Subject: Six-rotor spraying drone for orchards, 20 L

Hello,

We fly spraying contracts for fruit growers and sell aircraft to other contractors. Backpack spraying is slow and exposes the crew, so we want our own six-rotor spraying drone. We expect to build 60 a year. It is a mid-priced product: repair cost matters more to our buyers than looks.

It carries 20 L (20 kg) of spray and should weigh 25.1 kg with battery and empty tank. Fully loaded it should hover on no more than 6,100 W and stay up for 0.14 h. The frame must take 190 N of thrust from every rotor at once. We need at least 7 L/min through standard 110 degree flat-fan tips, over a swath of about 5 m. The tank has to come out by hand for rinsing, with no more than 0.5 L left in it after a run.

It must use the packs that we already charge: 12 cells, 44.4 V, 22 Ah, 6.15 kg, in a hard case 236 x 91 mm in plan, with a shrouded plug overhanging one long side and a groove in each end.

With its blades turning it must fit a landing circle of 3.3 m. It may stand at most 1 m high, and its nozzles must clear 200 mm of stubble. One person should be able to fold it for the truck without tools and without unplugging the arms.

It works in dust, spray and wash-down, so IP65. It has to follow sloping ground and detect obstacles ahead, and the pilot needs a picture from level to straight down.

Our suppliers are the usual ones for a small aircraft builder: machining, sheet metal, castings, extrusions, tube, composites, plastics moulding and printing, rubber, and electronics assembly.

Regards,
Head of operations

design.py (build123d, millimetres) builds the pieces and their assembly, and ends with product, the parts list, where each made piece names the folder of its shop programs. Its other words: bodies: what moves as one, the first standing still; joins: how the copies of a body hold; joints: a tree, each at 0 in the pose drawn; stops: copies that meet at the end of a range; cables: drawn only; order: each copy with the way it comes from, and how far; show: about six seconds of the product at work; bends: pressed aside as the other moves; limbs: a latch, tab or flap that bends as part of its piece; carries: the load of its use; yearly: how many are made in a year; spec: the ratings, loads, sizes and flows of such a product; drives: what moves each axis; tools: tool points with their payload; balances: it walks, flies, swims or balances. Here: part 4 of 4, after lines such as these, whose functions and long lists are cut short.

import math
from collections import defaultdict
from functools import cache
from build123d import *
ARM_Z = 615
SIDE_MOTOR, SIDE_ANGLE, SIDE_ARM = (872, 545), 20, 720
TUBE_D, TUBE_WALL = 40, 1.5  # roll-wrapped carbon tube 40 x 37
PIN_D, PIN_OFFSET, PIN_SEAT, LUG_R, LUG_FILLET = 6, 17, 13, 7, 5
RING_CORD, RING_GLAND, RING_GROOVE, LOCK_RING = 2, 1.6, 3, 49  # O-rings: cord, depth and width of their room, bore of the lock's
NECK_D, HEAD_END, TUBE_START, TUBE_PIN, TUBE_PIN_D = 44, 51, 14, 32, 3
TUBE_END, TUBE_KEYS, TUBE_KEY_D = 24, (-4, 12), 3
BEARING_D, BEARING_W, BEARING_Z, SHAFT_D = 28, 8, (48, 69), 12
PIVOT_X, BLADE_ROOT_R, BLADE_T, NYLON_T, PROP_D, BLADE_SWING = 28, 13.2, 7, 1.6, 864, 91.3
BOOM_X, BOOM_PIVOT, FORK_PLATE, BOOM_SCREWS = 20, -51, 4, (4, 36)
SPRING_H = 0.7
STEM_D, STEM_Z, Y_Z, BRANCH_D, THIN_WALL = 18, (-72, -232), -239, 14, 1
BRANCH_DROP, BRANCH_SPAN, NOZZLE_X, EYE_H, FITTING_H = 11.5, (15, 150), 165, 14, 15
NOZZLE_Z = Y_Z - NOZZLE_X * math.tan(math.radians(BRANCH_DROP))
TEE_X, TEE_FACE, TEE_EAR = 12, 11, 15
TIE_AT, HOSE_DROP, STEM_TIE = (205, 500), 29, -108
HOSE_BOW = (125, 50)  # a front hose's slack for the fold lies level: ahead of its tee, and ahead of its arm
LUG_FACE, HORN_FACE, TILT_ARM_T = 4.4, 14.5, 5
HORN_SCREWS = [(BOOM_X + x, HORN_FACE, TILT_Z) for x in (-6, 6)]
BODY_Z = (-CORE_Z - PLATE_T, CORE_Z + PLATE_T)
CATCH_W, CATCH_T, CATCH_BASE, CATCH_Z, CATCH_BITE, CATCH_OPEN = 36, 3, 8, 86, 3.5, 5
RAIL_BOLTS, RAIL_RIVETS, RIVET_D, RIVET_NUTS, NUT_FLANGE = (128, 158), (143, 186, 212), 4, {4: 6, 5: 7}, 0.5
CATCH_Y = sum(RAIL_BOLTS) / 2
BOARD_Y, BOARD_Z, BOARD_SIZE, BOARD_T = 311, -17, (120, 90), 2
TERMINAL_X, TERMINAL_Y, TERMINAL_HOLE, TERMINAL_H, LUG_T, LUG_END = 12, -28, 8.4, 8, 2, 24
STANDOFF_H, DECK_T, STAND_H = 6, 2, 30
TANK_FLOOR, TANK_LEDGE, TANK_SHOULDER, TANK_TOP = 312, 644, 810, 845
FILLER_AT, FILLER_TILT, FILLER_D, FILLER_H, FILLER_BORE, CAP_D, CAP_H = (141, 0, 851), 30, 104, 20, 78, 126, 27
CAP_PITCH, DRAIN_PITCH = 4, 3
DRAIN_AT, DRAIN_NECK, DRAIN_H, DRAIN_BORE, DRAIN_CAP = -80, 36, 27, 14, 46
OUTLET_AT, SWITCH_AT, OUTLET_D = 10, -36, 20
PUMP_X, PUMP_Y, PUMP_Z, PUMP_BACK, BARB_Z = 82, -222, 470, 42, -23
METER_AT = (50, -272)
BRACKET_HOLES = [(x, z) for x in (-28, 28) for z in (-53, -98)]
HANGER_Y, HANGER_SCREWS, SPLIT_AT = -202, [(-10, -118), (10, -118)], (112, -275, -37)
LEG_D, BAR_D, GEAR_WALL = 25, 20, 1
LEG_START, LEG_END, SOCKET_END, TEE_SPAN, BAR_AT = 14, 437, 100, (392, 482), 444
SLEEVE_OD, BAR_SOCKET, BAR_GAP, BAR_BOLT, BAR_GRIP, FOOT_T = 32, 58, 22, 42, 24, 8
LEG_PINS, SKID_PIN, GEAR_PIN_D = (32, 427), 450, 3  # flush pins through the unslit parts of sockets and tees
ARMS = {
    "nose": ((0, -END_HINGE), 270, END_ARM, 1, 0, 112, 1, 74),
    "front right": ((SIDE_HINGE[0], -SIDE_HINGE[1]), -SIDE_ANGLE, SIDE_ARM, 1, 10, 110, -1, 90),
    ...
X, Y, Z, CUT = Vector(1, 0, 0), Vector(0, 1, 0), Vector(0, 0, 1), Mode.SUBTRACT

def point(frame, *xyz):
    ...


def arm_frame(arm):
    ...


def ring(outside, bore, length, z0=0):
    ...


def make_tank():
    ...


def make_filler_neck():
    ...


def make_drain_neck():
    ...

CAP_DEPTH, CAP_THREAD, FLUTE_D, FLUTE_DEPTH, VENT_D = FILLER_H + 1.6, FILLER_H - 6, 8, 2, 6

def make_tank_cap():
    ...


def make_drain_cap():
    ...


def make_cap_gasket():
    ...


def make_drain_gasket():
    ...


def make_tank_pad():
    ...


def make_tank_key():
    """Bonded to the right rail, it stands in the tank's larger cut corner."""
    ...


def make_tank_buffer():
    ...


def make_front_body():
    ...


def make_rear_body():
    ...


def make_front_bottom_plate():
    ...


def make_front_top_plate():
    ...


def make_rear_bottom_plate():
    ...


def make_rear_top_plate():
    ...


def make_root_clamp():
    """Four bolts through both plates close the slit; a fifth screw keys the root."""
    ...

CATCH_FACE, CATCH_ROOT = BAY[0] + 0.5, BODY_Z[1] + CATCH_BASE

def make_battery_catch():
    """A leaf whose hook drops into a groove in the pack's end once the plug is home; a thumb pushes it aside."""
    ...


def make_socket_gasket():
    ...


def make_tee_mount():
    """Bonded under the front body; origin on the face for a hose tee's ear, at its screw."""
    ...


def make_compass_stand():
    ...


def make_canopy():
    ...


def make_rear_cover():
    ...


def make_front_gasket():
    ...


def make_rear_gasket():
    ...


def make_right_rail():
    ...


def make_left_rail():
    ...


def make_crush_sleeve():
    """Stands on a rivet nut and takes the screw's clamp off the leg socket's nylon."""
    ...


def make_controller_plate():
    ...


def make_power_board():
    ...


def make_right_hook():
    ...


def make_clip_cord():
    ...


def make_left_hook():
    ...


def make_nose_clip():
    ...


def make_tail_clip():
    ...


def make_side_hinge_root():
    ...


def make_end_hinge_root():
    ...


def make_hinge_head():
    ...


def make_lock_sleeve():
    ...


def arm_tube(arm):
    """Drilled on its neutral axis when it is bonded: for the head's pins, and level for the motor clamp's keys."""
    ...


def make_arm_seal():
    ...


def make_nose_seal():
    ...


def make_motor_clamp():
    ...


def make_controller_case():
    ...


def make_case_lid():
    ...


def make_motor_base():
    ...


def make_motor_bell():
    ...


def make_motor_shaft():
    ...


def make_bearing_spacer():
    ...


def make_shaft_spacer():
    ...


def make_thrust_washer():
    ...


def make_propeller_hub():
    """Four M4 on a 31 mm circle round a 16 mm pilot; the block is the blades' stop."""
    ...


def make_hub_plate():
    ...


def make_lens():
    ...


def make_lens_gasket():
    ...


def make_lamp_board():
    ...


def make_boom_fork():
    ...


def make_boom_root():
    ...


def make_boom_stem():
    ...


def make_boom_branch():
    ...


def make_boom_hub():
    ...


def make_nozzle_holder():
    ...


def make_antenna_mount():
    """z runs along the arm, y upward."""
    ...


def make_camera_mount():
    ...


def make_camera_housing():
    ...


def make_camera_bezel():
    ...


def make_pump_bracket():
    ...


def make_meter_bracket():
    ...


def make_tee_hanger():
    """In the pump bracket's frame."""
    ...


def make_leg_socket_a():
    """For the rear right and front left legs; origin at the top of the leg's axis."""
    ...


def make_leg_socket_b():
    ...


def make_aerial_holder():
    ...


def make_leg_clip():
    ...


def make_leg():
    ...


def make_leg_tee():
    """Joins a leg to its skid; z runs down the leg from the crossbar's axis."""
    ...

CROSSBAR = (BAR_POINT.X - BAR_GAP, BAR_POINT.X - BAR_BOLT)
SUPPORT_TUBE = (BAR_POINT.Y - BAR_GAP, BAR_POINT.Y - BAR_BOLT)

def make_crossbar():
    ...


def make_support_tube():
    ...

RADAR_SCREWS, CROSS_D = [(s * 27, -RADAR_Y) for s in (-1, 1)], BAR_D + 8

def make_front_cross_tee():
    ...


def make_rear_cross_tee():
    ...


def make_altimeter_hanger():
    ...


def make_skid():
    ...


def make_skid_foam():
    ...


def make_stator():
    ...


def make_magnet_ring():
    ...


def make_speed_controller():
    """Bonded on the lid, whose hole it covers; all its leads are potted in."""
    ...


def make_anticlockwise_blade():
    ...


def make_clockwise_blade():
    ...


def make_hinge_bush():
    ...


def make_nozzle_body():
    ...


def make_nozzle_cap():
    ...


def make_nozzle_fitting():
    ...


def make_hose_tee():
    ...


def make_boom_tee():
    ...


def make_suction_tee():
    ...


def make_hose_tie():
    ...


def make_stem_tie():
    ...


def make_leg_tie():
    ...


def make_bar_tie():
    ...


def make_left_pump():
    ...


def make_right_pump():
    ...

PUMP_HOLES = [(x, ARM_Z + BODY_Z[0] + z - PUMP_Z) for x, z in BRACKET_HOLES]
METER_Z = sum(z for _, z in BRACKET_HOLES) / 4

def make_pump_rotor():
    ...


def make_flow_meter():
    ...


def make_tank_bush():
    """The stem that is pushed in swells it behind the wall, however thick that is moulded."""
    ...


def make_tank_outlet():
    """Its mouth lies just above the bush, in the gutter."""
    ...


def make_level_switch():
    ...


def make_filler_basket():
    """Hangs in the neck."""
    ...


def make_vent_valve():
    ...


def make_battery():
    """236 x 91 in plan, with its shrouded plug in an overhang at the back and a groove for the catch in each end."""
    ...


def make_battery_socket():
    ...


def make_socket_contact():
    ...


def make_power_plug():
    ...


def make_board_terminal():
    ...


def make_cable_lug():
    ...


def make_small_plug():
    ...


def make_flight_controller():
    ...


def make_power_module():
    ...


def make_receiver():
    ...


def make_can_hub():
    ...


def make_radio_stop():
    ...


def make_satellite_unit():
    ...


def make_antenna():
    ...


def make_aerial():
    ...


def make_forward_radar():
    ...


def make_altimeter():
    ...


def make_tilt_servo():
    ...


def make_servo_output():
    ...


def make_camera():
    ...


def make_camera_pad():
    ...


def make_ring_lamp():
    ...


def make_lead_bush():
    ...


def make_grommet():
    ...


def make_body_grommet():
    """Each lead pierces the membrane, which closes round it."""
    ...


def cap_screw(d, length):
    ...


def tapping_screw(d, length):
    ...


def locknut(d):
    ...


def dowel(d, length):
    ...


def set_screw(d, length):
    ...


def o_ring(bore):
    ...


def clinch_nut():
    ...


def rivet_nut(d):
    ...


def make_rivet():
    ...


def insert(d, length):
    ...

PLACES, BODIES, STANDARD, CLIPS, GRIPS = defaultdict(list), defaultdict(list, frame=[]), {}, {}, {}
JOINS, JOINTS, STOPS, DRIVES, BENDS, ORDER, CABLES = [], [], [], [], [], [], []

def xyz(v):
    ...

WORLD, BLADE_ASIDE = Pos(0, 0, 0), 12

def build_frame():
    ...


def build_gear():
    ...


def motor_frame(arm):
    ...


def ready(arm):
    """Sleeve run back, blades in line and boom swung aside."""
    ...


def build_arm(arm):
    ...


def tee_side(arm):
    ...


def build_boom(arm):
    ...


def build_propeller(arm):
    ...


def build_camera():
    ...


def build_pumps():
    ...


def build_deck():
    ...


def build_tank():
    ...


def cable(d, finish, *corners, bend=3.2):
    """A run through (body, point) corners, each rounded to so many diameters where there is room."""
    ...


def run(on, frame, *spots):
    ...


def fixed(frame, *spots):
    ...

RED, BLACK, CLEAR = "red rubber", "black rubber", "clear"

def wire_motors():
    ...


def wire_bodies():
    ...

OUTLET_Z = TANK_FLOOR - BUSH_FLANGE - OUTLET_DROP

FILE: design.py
def plumb():
    barb, meter, (x, y, z) = PUMP_Z + BARB_Z, ARM_Z + BODY_Z[0] + METER_Z, SPLIT_AT
    inlet, x, z = METER_AT[0] - 72, x + 8, ARM_Z + z - TEE_EAR
    cable(12, CLEAR, *run("tank", WORLD, (OUTLET_AT + 30, 0, OUTLET_Z)),
          *fixed(WORLD, (148, 0, OUTLET_Z), (140, 0, 450), (140, -128, meter), (inlet, -128, meter), (inlet, METER_AT[1] + 6, meter)))
    cable(12, BLACK, *fixed(WORLD, (inlet, METER_AT[1] - 23, meter - 21), (-8, METER_AT[1] - 23, barb), (0, PUMP_Y - 26, barb)))
    for s, name in ((1, "right"), (-1, "left")):
        cable(12, BLACK, *fixed(WORLD, (s * 24, PUMP_Y, barb), (s * (PUMP_X - PUMP_BACK), PUMP_Y, barb)))
        cable(8, CLEAR, *fixed(WORLD, (s * (PUMP_X + PUMP_BACK), PUMP_Y, barb), (s * 150, PUMP_Y, barb), (s * 146, y - 4, barb), (s * x, y, 505), (s * x, y, z - 22)))
        starts = {"front": [(s * x, y - 20, z), (s * x, y - HOSE_BOW[0], z)], "rear": [(s * x, y + 20, z), (s * x, y + 46, z), (s * 192, y + 46, z), (s * 192, 290, z + 10)]}
        for end, start in starts.items():
            arm = f"{end} {name}"
            frame, t, boom = motor_frame(arm), tee_side(arm) * (TEE_FACE + 8), f"{arm} boom"
            (first, second), tee, bow = TIE_AT, Y_Z + TEE_EAR, -s * HOSE_BOW[1] * (end == "front")
            cable(8, CLEAR, *fixed(WORLD, *start), *run(f"{arm} arm", arm_frame(arm), (80, bow, -36), (first - 25, 0, -HOSE_DROP), (first + 25, 0, -HOSE_DROP), ((first + second) / 2, 0, -46),
                                                          (second - 25, 0, -HOSE_DROP), (second + 25, 0, -HOSE_DROP)),
                  *run(f"{arm} arm", frame, (-110, t, -20), (-45, t, -28)), *run(boom, frame, (TEE_X, t, -85), (TEE_X, t, tee + 22)), bend=6)
            for k in (-1, 1):
                cable(6, CLEAR, *run(boom, frame, (TEE_X + k * 20, t, tee), (TEE_X + k * 45, t, tee),
                                     (BOOM_X + k * NOZZLE_X, 0, tee + 18), (BOOM_X + k * NOZZLE_X, 0, NOZZLE_Z + EYE_H / 2 + FITTING_H)), bend=12)


build_frame()
build_gear()
for each in ARMS:
    build_arm(each)
for each in ARMS:
    if ARMS[each][2] == SIDE_ARM:
        build_boom(each)
build_camera()
build_pumps()
build_deck()
for each in ARMS:
    build_propeller(each)
build_tank()  # the battery goes in last, so that no blade is handled on a live motor
wire_motors()
wire_bodies()
plumb()


def placed(name, piece):
    return [place * piece for place in PLACES[name]]


if __name__ == "__main__":
    assembly = Compound(children=[
        *placed("Right rail", make_right_rail()),  # Right rail
        *placed("Left rail", make_left_rail()),  # Left rail
        *placed("Front body", make_front_body()),  # Front body
        *placed("Front bottom plate", make_front_bottom_plate()),  # Front bottom plate
        *placed("Front top plate", make_front_top_plate()),  # Front top plate
        *placed("Rear bottom plate", make_rear_bottom_plate()),  # Rear bottom plate
        *placed("Rear top plate", make_rear_top_plate()),  # Rear top plate
        *placed("Root clamp", make_root_clamp()),  # Root clamp
        *placed("Rivet", make_rivet()),  # Rivet
        *placed("Body grommet", make_body_grommet()),  # Body grommet
        *placed("Nose clip", make_nose_clip()),  # Nose clip
        *placed("Tail clip", make_tail_clip()),  # Tail clip
        *placed("Grommet", make_grommet()),  # Grommet
        *placed("Power board", make_power_board()),  # Power board
        *placed("Power plug", make_power_plug()),  # Power plug
        *placed("Small plug", make_small_plug()),  # Small plug
        *placed("Board terminal", make_board_terminal()),  # Board terminal
        *placed("Cable lug", make_cable_lug()),  # Cable lug
        *placed("Tank buffer", make_tank_buffer()),  # Tank buffer
        *placed("Rear body", make_rear_body()),  # Rear body
        *placed("Rivet nut M4", rivet_nut(4)),  # Rivet nut M4
        *placed("Rivet nut M5", rivet_nut(5)),  # Rivet nut M5
        *placed("Clinch nut", clinch_nut()),  # Clinch nut
        *placed("Standoff", ring(4.2, 3, STANDOFF_H)),  # Standoff
        *placed("Right hook", make_right_hook()),  # Right hook
        *placed("Clip cord", make_clip_cord()),  # Clip cord
        *placed("Tank pad", make_tank_pad()),  # Tank pad
        *placed("Tank key", make_tank_key()),  # Tank key
        *placed("Left hook", make_left_hook()),  # Left hook
        *placed("Support tube", make_support_tube()),  # Support tube
        *placed("Altimeter hanger", make_altimeter_hanger()),  # Altimeter hanger
        *placed("Front cross tee", make_front_cross_tee()),  # Front cross tee
        *placed("Crossbar", make_crossbar()),  # Crossbar
        *placed("Rear cross tee", make_rear_cross_tee()),  # Rear cross tee
        *placed("Skid", make_skid()),  # Skid
        *placed("Skid foam", make_skid_foam()),  # Skid foam
        *placed("Leg tee", make_leg_tee()),  # Leg tee
        *placed("Leg", make_leg()),  # Leg
        *placed("Aerial holder", make_aerial_holder()),  # Aerial holder
        *placed("Aerial", make_aerial()),  # Aerial
        *placed("Leg clip", make_leg_clip()),  # Leg clip
        *placed("Gear pin", dowel(GEAR_PIN_D, SLEEVE_OD)),  # Gear pin
        *placed("Leg socket A", make_leg_socket_a()),  # Leg socket A
        *placed("Leg socket B", make_leg_socket_b()),  # Leg socket B
        *placed("Forward radar", make_forward_radar()),  # Forward radar
        *placed("Altimeter", make_altimeter()),  # Altimeter
        *placed("Crush sleeve", make_crush_sleeve()),  # Crush sleeve
        *placed("Leg tie", make_leg_tie()),  # Leg tie
        *placed("Bar tie", make_bar_tie()),  # Bar tie
        *placed("Hinge head", make_hinge_head()),  # Hinge head
        *placed("Hinge bush", make_hinge_bush()),  # Hinge bush
        *placed("Side hinge root", make_side_hinge_root()),  # Side hinge root
        *placed("End hinge root", make_end_hinge_root()),  # End hinge root
        *placed("Arm seal", make_arm_seal()),  # Arm seal
        *placed("Nose seal", make_nose_seal()),  # Nose seal
        *placed("Lock ring", o_ring(LOCK_RING)),  # Lock ring
        *placed("Root ring", o_ring(TUBE_D)),  # Root ring
        *placed("Hinge pin", dowel(PIN_D, 2 * PIN_SEAT)),  # Hinge pin
        *placed("Nose tube", arm_tube("nose")),  # Nose tube
        *placed("Front right tube", arm_tube("front right")),  # Front right tube
        *placed("Rear right tube", arm_tube("rear right")),  # Rear right tube
        *placed("Tail tube", arm_tube("tail")),  # Tail tube
        *placed("Rear left tube", arm_tube("rear left")),  # Rear left tube
        *placed("Front left tube", arm_tube("front left")),  # Front left tube
        *placed("Tube pin", dowel(TUBE_PIN_D, 6)),  # Tube pin
        *placed("End lock sleeve", make_lock_sleeve()),  # End lock sleeve
        *placed("Motor base", make_motor_base()),  # Motor base
        *placed("Bearing outer ring", ring(BEARING_D, 17.2, BEARING_W)),  # Bearing outer ring
        *placed("Bearing inner ring", ring(17.1, SHAFT_D, BEARING_W)),  # Bearing inner ring
        *placed("Bearing spacer", make_bearing_spacer()),  # Bearing spacer
        *placed("Shaft spacer", make_shaft_spacer()),  # Shaft spacer
        *placed("Stator", make_stator()),  # Stator
        *placed("Controller case", make_controller_case()),  # Controller case
        *placed("Lead bush", make_lead_bush()),  # Lead bush
        *placed("Motor bell", make_motor_bell()),  # Motor bell
        *placed("Motor shaft", make_motor_shaft()),  # Motor shaft
        *placed("Magnet ring", make_magnet_ring()),  # Magnet ring
        *placed("Thrust washer", make_thrust_washer()),  # Thrust washer
        *placed("Speed controller", make_speed_controller()),  # Speed controller
        *placed("Case lid", make_case_lid()),  # Case lid
        *placed("Motor clamp", make_motor_clamp()),  # Motor clamp
        *placed("Lens", make_lens()),  # Lens
        *placed("Lamp board", make_lamp_board()),  # Lamp board
        *placed("Lens gasket", make_lens_gasket()),  # Lens gasket
        *placed("Tube key", set_screw(TUBE_KEY_D, 5)),  # Tube key
        *placed("Side lock sleeve", make_lock_sleeve()),  # Side lock sleeve
        *placed("Antenna mount", make_antenna_mount()),  # Antenna mount
        *placed("Antenna", make_antenna()),  # Antenna
        *placed("Hose tie", make_hose_tie()),  # Hose tie
        *placed("Stem tie", make_stem_tie()),  # Stem tie
        *placed("Boom fork", make_boom_fork()),  # Boom fork
        *placed("Boom stem", make_boom_stem()),  # Boom stem
        *placed("Boom root", make_boom_root()),  # Boom root
        *placed("Boom hub", make_boom_hub()),  # Boom hub
        *placed("Boom branch", make_boom_branch()),  # Boom branch
        *placed("Nozzle holder", make_nozzle_holder()),  # Nozzle holder
        *placed("Nozzle body", make_nozzle_body()),  # Nozzle body
        *placed("Nozzle cap", make_nozzle_cap()),  # Nozzle cap
        *placed("Nozzle fitting", make_nozzle_fitting()),  # Nozzle fitting
        *placed("Boom tee", make_boom_tee()),  # Boom tee
        *placed("Disc spring", ring(15, 5.2, SPRING_H)),  # Disc spring
        *placed("Camera mount", make_camera_mount()),  # Camera mount
        *placed("Tilt servo", make_tilt_servo()),  # Tilt servo
        *placed("Servo output", make_servo_output()),  # Servo output
        *placed("Camera housing", make_camera_housing()),  # Camera housing
        *placed("Camera pad", make_camera_pad()),  # Camera pad
        *placed("Camera", make_camera()),  # Camera
        *placed("Ring lamp", make_ring_lamp()),  # Ring lamp
        *placed("Camera bezel", make_camera_bezel()),  # Camera bezel
        *placed("Meter bracket", make_meter_bracket()),  # Meter bracket
        *placed("Flow meter", make_flow_meter()),  # Flow meter
        *placed("Pump bracket", make_pump_bracket()),  # Pump bracket
        *placed("Left pump", make_left_pump()),  # Left pump
        *placed("Pump rotor", make_pump_rotor()),  # Pump rotor
        *placed("Right pump", make_right_pump()),  # Right pump
        *placed("Tee hanger", make_tee_hanger()),  # Tee hanger
        *placed("Suction tee", make_suction_tee()),  # Suction tee
        *placed("Tee mount", make_tee_mount()),  # Tee mount
        *placed("Hose tee", make_hose_tee()),  # Hose tee
        *placed("Controller plate", make_controller_plate()),  # Controller plate
        *placed("Flight controller", make_flight_controller()),  # Flight controller
        *placed("Power module", make_power_module()),  # Power module
        *placed("Receiver", make_receiver()),  # Receiver
        *placed("CAN hub", make_can_hub()),  # CAN hub
        *placed("Radio stop", make_radio_stop()),  # Radio stop
        *placed("Compass stand", make_compass_stand()),  # Compass stand
        *placed("Satellite unit", make_satellite_unit()),  # Satellite unit
        *placed("Socket gasket", make_socket_gasket()),  # Socket gasket
        *placed("Battery catch", make_battery_catch()),  # Battery catch
        *placed("Battery socket", make_battery_socket()),  # Battery socket
        *placed("Socket contact", make_socket_contact()),  # Socket contact
        *placed("Front gasket", make_front_gasket()),  # Front gasket
        *placed("Canopy", make_canopy()),  # Canopy
        *placed("Rear gasket", make_rear_gasket()),  # Rear gasket
        *placed("Rear cover", make_rear_cover()),  # Rear cover
        *placed("Tank", make_tank()),  # Tank
        *placed("Filler neck", make_filler_neck()),  # Filler neck
        *placed("Drain neck", make_drain_neck()),  # Drain neck
        *placed("Tank bush", make_tank_bush()),  # Tank bush
        *placed("Tank outlet", make_tank_outlet()),  # Tank outlet
        *placed("Level switch", make_level_switch()),  # Level switch
        *placed("Drain gasket", make_drain_gasket()),  # Drain gasket
        *placed("Drain cap", make_drain_cap()),  # Drain cap
        *placed("Filler basket", make_filler_basket()),  # Filler basket
        *placed("Tank cap", make_tank_cap()),  # Tank cap
        *placed("Cap gasket", make_cap_gasket()),  # Cap gasket
        *placed("Vent valve", make_vent_valve()),  # Vent valve
        *placed("Battery", make_battery()),  # Battery
        *placed("Propeller hub", make_propeller_hub()),  # Propeller hub
        *placed("Anticlockwise blade", make_anticlockwise_blade()),  # Anticlockwise blade
        *placed("Hub plate", make_hub_plate()),  # Hub plate
        *placed("Pivot bolt", cap_screw(6, 25)),  # Pivot bolt
        *placed("Clockwise blade", make_clockwise_blade()),  # Clockwise blade
        *placed("Friction washer", ring(12, 6.4, NYLON_T)),  # Friction washer
        *placed("Insert M3x6", insert(3, 6)),  # Insert M3x6
        *placed("Insert M4x8", insert(4, 8)),  # Insert M4x8
        *placed("Insert M6x8", insert(6, 8)),  # Insert M6x8
        *placed("Locknut M4", locknut(4)),  # Locknut M4
        *placed("Locknut M5", locknut(5)),  # Locknut M5
        *placed("Locknut M6", locknut(6)),  # Locknut M6
        *placed("Screw M2.5x6", cap_screw(2.5, 6)),  # Screw M2.5x6
        *placed("Screw M2.5x8", cap_screw(2.5, 8)),  # Screw M2.5x8
        *placed("Screw M3x10", cap_screw(3, 10)),  # Screw M3x10
        *placed("Screw M3x16", cap_screw(3, 16)),  # Screw M3x16
        *placed("Screw M3x6", cap_screw(3, 6)),  # Screw M3x6
        *placed("Screw M3x60", cap_screw(3, 60)),  # Screw M3x60
        *placed("Screw M3x8", cap_screw(3, 8)),  # Screw M3x8
        *placed("Screw M4x10", cap_screw(4, 10)),  # Screw M4x10
        *placed("Screw M4x12", cap_screw(4, 12)),  # Screw M4x12
        *placed("Screw M4x16", cap_screw(4, 16)),  # Screw M4x16
        *placed("Screw M4x20", cap_screw(4, 20)),  # Screw M4x20
        *placed("Screw M4x25", cap_screw(4, 25)),  # Screw M4x25
        *placed("Screw M4x30", cap_screw(4, 30)),  # Screw M4x30
        *placed("Screw M4x60", cap_screw(4, 60)),  # Screw M4x60
        *placed("Screw M4x8", cap_screw(4, 8)),  # Screw M4x8
        *placed("Screw M5x12", cap_screw(5, 12)),  # Screw M5x12
        *placed("Screw M5x20", cap_screw(5, 20)),  # Screw M5x20
        *placed("Screw M5x30", cap_screw(5, 30)),  # Screw M5x30
        *placed("Screw M6x8", cap_screw(6, 8)),  # Screw M6x8
        *placed("Tapping screw 2.2x6.5", tapping_screw(2.2, 6.5)),  # Tapping screw 2.2x6.5
        *placed("Tapping screw 2.9x13", tapping_screw(2.9, 13)),  # Tapping screw 2.9x13
        *placed("Washer M4", ring(9, 4.3, 0.8)),  # Washer M4
    ])


def made(folder, material, finish, **more):
    return {"folder": folder, "material": material, "finish": finish, **more}


def bought(name, material, finish, grams, **more):
    return {"bought": name, "material": material, "finish": finish, "grams": grams, **more}


def carbon(d, wall, length):
    """Roll-wrapped tube is sold by the metre; 1.55 g/cm3."""
    return bought(f"roll-wrapped carbon fibre tube {d} x {d - 2 * wall:g}, cut {length:.0f} long", "carbon fibre", CARBON, round(math.pi * (d - wall) * wall * length * 1.55e-3, 1))


def thread(male, d, pitch, start, end):
    return {"male": male, "d": d, "pitch": pitch, "from": xyz(start), "to": xyz(end)}


def tapped(d, spots, inward, depth):
    return [thread(False, d, {2.5: 0.45, 4: 0.7, 5: 0.8, 6: 1}[d], spot, Vector(spot) + inward * depth) for spot in spots]


ALU, NYLON, NATURAL = "aluminium 6061-T6", "PA12", "#eeeaec plastic"
DARK, SILVER, CARBON, BLACKED, SCARLET = "#1c1c1e plastic", "aluminium", "#2b2b2e plastic", "#1c1c1e anodised", "#e8283c paint"
PUMP_UNIT, SERVO_UNIT = "brushless motor 48 V 60 W with driver and diaphragm pump head, 5 L/min", "waterproof metal-gear micro servo 5 V 0.2 N m with its horn"
MOTOR_UNIT = "frameless brushless outrunner motor 96 x 16, 36 coils and 42 magnets, 110 rpm/V, 48 V 3800 W peak"
SOCKET_UNIT = "anti-spark blade socket with floating contacts and potted leads, 60 V 200 A, 550 A peak"
NOZZLE_UNIT = "anti-drip nozzle with 110 degree flat fan tip, 1 L/min"

product = {
    "name": "Six-rotor agricultural spraying drone, 20 L",
    "yearly": 60,
    "pieces": {
        **{name: made(name.lower().replace(" ", "_"), NYLON, DARK) for name in (
            "Front body", "Rear body", "Right hook", "Left hook", "Aerial holder", "Leg socket A", "Leg socket B", "Leg tee", "Front cross tee",
            "Rear cross tee", "Altimeter hanger", "Antenna mount", "Boom fork", "Boom root", "Boom hub", "Nozzle holder", "Camera mount", "Camera housing", "Tee hanger",
            "Nose clip", "Tail clip", "Leg clip", "Battery catch", "Tee mount", "Compass stand", "Tank key")},
        **{f"{end} {side} plate": made(f"{end.lower()}_{side}_plate", ALU, BLACKED) for end in ("Front", "Rear") for side in ("bottom", "top")},
        "Canopy": made("canopy", NYLON, SCARLET),
        "Rear cover": made("rear_cover", NYLON, SCARLET),
        **{name: made(name.lower().replace(" ", "_"), "foam", "black rubber") for name in ("Front gasket", "Rear gasket", "Lens gasket", "Socket gasket")},
        **{name: made(name.lower().replace(" ", "_"), "rubber FKM", "black rubber") for name in ("Cap gasket", "Drain gasket")},
        **{name: made(name.lower().replace(" ", "_"), "rubber EPDM", "black rubber") for name in ("Tank pad", "Arm seal", "Nose seal")},
        "Tank buffer": bought("self-adhesive EPDM sponge D-section 20 x 8, cut 30 long", "foam", "black rubber", 1.5),
        "Clip cord": bought("EPDM round cord 6 x 20", "rubber EPDM", "black rubber", 0.6),
        "Tank": made("tank", "HDPE", NATURAL),
        "Filler neck": made("filler_neck", "HDPE", NATURAL, threads=[thread(True, FILLER_D, CAP_PITCH, (0, 0, 0), Z * (FILLER_H - 1.5))]),
        "Drain neck": made("drain_neck", "HDPE", NATURAL, threads=[thread(True, DRAIN_NECK, DRAIN_PITCH, Z * 8, Z * (DRAIN_H - 1.5))]),
        "Tank cap": made("tank_cap", "acetal (POM)", "#34302e plastic", threads=[thread(False, FILLER_D, CAP_PITCH, Z, Z * CAP_THREAD)]),
        "Drain cap": made("drain_cap", "acetal (POM)", DARK, threads=[thread(False, DRAIN_NECK, DRAIN_PITCH, Z, Z * CAP_THREAD)]),
        **{name: made(name.lower().replace(" ", "_"), "aluminium 6063-T6", BLACKED) for name in ("Right rail", "Left rail")},
        "Controller plate": made("controller_plate", "phenolic laminate", DARK),
        "Power board": made("power_board", "FR4", "green"),
        "Lamp board": made("lamp_board", "FR4", "white"),
        "Side hinge root": made("side_hinge_root", ALU, BLACKED),
        "End hinge root": made("end_hinge_root", ALU, BLACKED),
        "Side lock sleeve": made("lock_sleeve", ALU, BLACKED),
        "End lock sleeve": made("lock_sleeve", ALU, SILVER),
        **{f"{arm.capitalize()} tube": carbon(TUBE_D, TUBE_WALL, ARMS[arm][2] + TUBE_END - TUBE_START) for arm in ARMS},
        "Leg": carbon(LEG_D, GEAR_WALL, LEG_END - LEG_START),
        "Crossbar": carbon(BAR_D, GEAR_WALL, 2 * CROSSBAR[0]),
        "Support tube": carbon(BAR_D, GEAR_WALL, 2 * SUPPORT_TUBE[0]),
        "Boom stem": carbon(STEM_D, THIN_WALL, STEM_Z[0] - STEM_Z[1]),
        "Boom branch": carbon(BRANCH_D, THIN_WALL, BRANCH_SPAN[1] - BRANCH_SPAN[0]),
        **{name: made(name.lower().replace(" ", "_"), ALU, SILVER) for name in ("Hinge head", "Root clamp")},
        **{name: made(name.lower().replace(" ", "_"), ALU, SILVER) for name in ("Motor clamp", "Controller case", "Motor base", "Motor bell", "Bearing spacer", "Shaft spacer", "Crush sleeve")},
        **{name: made(name.lower().replace(" ", "_"), "aluminium 7075-T6", SILVER) for name in ("Propeller hub", "Hub plate")},
        "Camera bezel": made("camera_bezel", "aluminium 5052-H32", BLACKED),
        "Case lid": made("case_lid", "aluminium 5052-H32", BLACKED),
        "Meter bracket": made("meter_bracket", "aluminium 5052-H32", BLACKED),
        "Pump bracket": made("pump_bracket", "aluminium 5052-H32", BLACKED),

        "Motor shaft": made("motor_shaft", "stainless steel 303", "stainless steel"),
        "Thrust washer": made("thrust_washer", "stainless steel 304", "stainless steel"),
        "Lens": made("lens", "PC", "#7ee06a plastic"),
        "Skid": made("skid", ALU, SILVER),
        "Skid foam": bought("EVA foam grip tube 25 x 42 x 230", "foam", "#332e2e rubber", 14),
        "Stator": bought(MOTOR_UNIT, "copper", "copper", 370),
        "Magnet ring": bought(MOTOR_UNIT, "steel", "#141416 paint", 165),
        "Speed controller": bought("potted field-oriented speed controller 12S 80 A, 120 A peak, with 12 V lamp output", "aluminium", DARK, 95),
        "Anticlockwise blade": bought("folding propeller blade 34 x 11 inch, anticlockwise", "PA6-GF30", "#3a3d48 plastic", 88),
        "Clockwise blade": bought("folding propeller blade 34 x 11 inch, clockwise", "PA6-GF30", "#3a3d48 plastic", 88),
        "Bearing outer ring": {"bought": "BEARING 6001"},
        "Bearing inner ring": {"bought": "BEARING 6001"},
        "Hinge pin": bought("hardened stainless dowel pin 6 m6 x 26, ISO 8734", "stainless steel 420", "stainless steel", 5.7),
        "Pivot bolt": bought("propeller pivot bolt M6 x 25, class 12.9, plain shank 16, zinc flake", "alloy steel 42CrMo4", "zinc steel", 8.3, threads=[thread(True, 6, 1, Z * -16, Z * -25)]),
        **{f"Rivet nut M{d}": bought(f"closed-end blind rivet nut M{d}, thin flange", "stainless steel 304", "stainless steel", grams, threads=tapped(d, [Z * NUT_FLANGE], -Z, 13.5))
           for d, grams in ((4, 1.8), (5, 2.3))},
        "Rivet": bought("closed-end blind rivet 4 x 8, ISO 15973, 1.6 kN in shear", "aluminium", "aluminium", 0.6),
        "Tube pin": {"bought": "ISO2338 3x6", "finish": "stainless steel"},
        "Gear pin": bought("coiled spring pin 3 x 32, ISO 8750", "stainless spring steel 301", "stainless steel", 1.3),
        "Hinge bush": bought("bronze-backed PTFE plain bush 6 x 8 x 12", "phosphor bronze", "brass", 2.1),
        "Nozzle body": bought(NOZZLE_UNIT, "PP", DARK, 20, threads=[thread(True, 10, 1, Z * EYE_H, Z * (EYE_H + 7))]),
        "Nozzle cap": bought(NOZZLE_UNIT, "acetal (POM)", "#14b06a plastic", 8),
        "Nozzle fitting": bought("push-in fitting 6 mm, female M10 x 1 with seal", "stainless steel 304", "stainless steel", 8, threads=[thread(False, 10, 1, (0, 0, 0), Z * 8)]),
        "Hose tee": bought("push-in tee 8 mm with mounting ear", "acetal (POM)", DARK, 8),
        "Boom tee": bought("push-in reducing tee 6, 8, 6 mm with mounting ear", "acetal (POM)", DARK, 8),
        "Suction tee": bought("push-in tee 12 mm with mounting ear", "acetal (POM)", DARK, 14),
        **{name: bought("cable tie 4.8 mm with hose loop", "PA6", DARK, grams) for name, grams in (("Hose tie", 1.2), ("Stem tie", 0.8))},
        **{name: bought("cable tie 3.6 mm with lead loop", "PA6", DARK, 0.5) for name in ("Leg tie", "Bar tie")},
        **{name: bought(PUMP_UNIT, "PA6-GF30", DARK, 290, threads=tapped(4, [(x, PUMP_BACK, z) for x, z in PUMP_HOLES], -Y, 8)) for name in ("Left pump", "Right pump")},
        "Pump rotor": bought(PUMP_UNIT, "steel", "#1c1c1e paint", 70),
        "Flow meter": bought("turbine flow meter 5 V, 0.5 to 10 L/min, 12 mm push-in", "PA6-GF30", "#2a2624 plastic", 110, threads=tapped(4, [(x, 0, z) for x, z in BRACKET_HOLES], -Y, 8)),
        "Tank outlet": bought("barbed tank elbow with 50 mesh screen and 12 mm shut-off coupling", "PP", DARK, 22),
        "Filler basket": bought("tank filler strainer basket 70 x 48, 30 mesh", "PP", DARK, 14),
        "Tank bush": bought("top-hat tank grommet for a 20 mm hole", "rubber FKM", "black rubber", 3),
        "Vent valve": bought("duckbill vent valve for a 6 mm hole", "rubber FKM", "black rubber", 0.5),
        "Level switch": bought("barbed liquid level switch 5 V with plug-in lead", "PP", DARK, 10),
        "Battery": bought("lithium battery pack in a hard case, 12S 44.4 V 22 Ah 25 C, with protection, fuse and thermistor", "PC-ABS", "#b8bcc0 plastic", 6150),
        "Battery socket": bought(SOCKET_UNIT, "PA6-GF30", DARK, 22),
        "Socket contact": bought(SOCKET_UNIT, "copper", "copper", 17),
        "Power plug": bought("XT90 board plug with its mate, 45 A, 90 A peak", "PA6", "yellow plastic", 15),
        "Board terminal": bought("solder-in screw terminal M6, 250 A", "brass", "brass", 7, threads=tapped(6, [(0, 0, TERMINAL_H)], -Z, TERMINAL_H + BOARD_T)),
        "Cable lug": bought("crimp ring lug 10 mm2 for M6", "copper", "copper", 5),
        "Small plug": bought("XT30 board plug with its mate, 15 A", "PA6", "yellow plastic", 2),
        "Flight controller": bought("agricultural flight controller 5 V 3 W with inertial unit", "aluminium", DARK, 87),
        "Power module": bought("power module 60 V to 12 V and 5 V, 40 W, fused", "aluminium", DARK, 41),
        "Receiver": bought("control, telemetry and video receiver 12 V 3 W", "aluminium", "#55585e paint", 30),
        "CAN hub": bought("CAN hub 12 V with sensor and camera ports", "ABS", DARK, 30),
        "Radio stop": bought("radio motor stop 5 V 1 W, cuts six signals on a coded command, with inbuilt aerial and hand transmitter", "ABS", DARK, 20),
        "Satellite unit": bought("dual-antenna satellite receiver with compass 5 V 1 W", "ABS", DARK, 45),
        "Antenna": bought("helical satellite antenna 27 x 58 with M6 stud", "ABS", DARK, 22, threads=[thread(True, 6, 1, (0, 0, 0), Z * -7)]),
        "Aerial": bought("2.4 GHz dipole aerial 7 x 70 with coaxial lead", "TPU", DARK, 5),
        "Forward radar": bought("obstacle radar 12 V 2 W", "ABS", DARK, 75, threads=tapped(4, [(x, 0, 0) for x, _ in RADAR_SCREWS], -Z, 8)),
        "Altimeter": bought("terrain-following radar 12 V 2 W", "ABS", DARK, 110, threads=tapped(4, [(x, 0, 0) for x, _ in RADAR_SCREWS], -Z, 8)),
        "Tilt servo": bought(SERVO_UNIT, "ABS", DARK, 12),
        "Servo output": bought(SERVO_UNIT, "aluminium", "aluminium", 2, threads=tapped(2.5, HORN_SCREWS, -Y, HORN_FACE - 11)),
        "Camera": bought("sealed video camera module 12 V 2 W", "ABS", "#2c2226 plastic", 30),
        "Camera pad": bought("self-adhesive foam ring 30 x 10 x 6", "foam", "black rubber", 0.4),
        "Ring lamp": bought("LED ring lamp 12 V 2 W, plugs onto the camera module", "PC", "white plastic", 8),
        "Lead bush": bought("three-lead sealing bush for a 14 mm hole", "rubber EPDM", "black rubber", 1.1),
        "Disc spring": bought("disc spring 15 x 5.2 x 0.6, 1.05 free, 400 N at 0.7", "stainless spring steel 301", "stainless steel", 0.7),
        "Body grommet": bought("membrane grommet for a 22 mm hole, six leads, IP67", "rubber EPDM", "black rubber", 3),
        "Grommet": bought("cable grommet for a 22 mm hole", "rubber EPDM", "black rubber", 2),
        **{name: {"bought": size, **({"finish": "stainless steel"} if size.startswith(("ISO", "TAPPING")) else {})} for name, size in STANDARD.items()},
    },
    "bodies": dict(BODIES),
    "joins": JOINS,
    "joints": JOINTS,
    "stops": STOPS,
    "bends": BENDS,
    "limbs": [{"name": "battery catch", "of": "Battery catch-1", "box": [[CATCH_FACE - 10, CATCH_Y - CATCH_W, CATCH_ROOT + 4], [CATCH_FACE + 25, CATCH_Y + CATCH_W, CATCH_Z + 40]],
               "at": [CATCH_FACE + CATCH_T / 2, CATCH_Y, ARM_Z + CATCH_ROOT + 4], "axis": [0, 1, 0], "range": [0, CATCH_OPEN]}],
    "drives": DRIVES,
    # The payload is the liquid in the tank, which holds 29 L to the brim and is filled to its mark at 20.
    "tools": [{"on": "Tank-1", "at": [0, 0, 560], "payload_kg": 20}],
    "balances": True,  # it flies; at rest it stands on its skids
    # Rails. 44.4 V: fused battery, socket, an 8 AWG pair to the rear board's M6 terminals and one through the right rail to the front board's; 70 A each in hover, 260 A for seconds.
    #   Each board feeds three speed controllers (XT90, 12 AWG, 23 A in hover, 86 A peak); each drives its stator by three 12 AWG phase leads (46 A rated) and lights its lamp board at 12 V.
    #   The front board also feeds both pump drivers (XT30, 1.4 A each) and the power module (XT30, 1 A), each through a 5 A blade fuse.
    # 12 V, 2 A from the power module: CAN hub, and from it both radars, camera and ring lamp; receiver by way of the flight controller.
    # 5 V, 3 A from the power module: flight controller, radio stop and satellite unit; tilt servo, flow meter and level switch by way of the hub.
    # Signals: flight controller to two pumps, and through the radio stop to six speed controllers; two antennas to the satellite unit; aerials to the receiver.
    # Stop: the transmitter disarms the motors, the radio stop cuts their signals if that fails, and unlatching and lifting the battery opens the anti-spark socket. There are no brakes or encoders.
    # A cable of 4 mm or less holds all the cores of its unit and plugs into it; these plugs are not drawn
    "cables": CABLES,
    "order": ORDER,
    "show": [
        {"move": {f"{arm} rotor": 360 for arm in ARMS}, "light": True, "seconds": 0.8},
        {"move": {**{f"{arm} rotor": 1800 for arm in ARMS}, "left pump": 1440, "right pump": 1440, "camera tilt": 90}, "seconds": 2.4, "steady": True},
        {"move": {"camera tilt": 0, **{joint: to + 2160 * joint.endswith("rotor") for arm in ARMS for joint, to in ready(arm).items()}}, "seconds": 1.2},
        *({"move": {f"{arm} fold": ARMS[arm][5] for arm in arms}, "seconds": 0.8} for arms in (("rear right", "rear left"), ("front right", "front left"), ("nose", "tail"))),
    ],
    "carries": [{"on": ["Tank-1"], "newtons": 200}],
    "spec": {"grams": 25100, "volts": 44.4, "watts": 6100, "run_hours": 0.14, "ip": 65, "loads": [
        {"on": f"Propeller hub-{k}", "newtons": 190, "way": [0, 0, 1]} for k in (1, 2)], "flows": [
        {"of": "water", "bar": 0.05, "in": [0, 0, TANK_LEDGE], "out": [OUTLET_AT + 28, 0, OUTLET_Z], "bore": 5},
        {"of": "water", "bar": 4, "in": xyz(point(PLACES["Nozzle fitting"][0], 0, 0, FITTING_H - 2)), "out": xyz(point(PLACES["Nozzle cap"][0], 0, 0, -69)), "bore": 1}]},
}
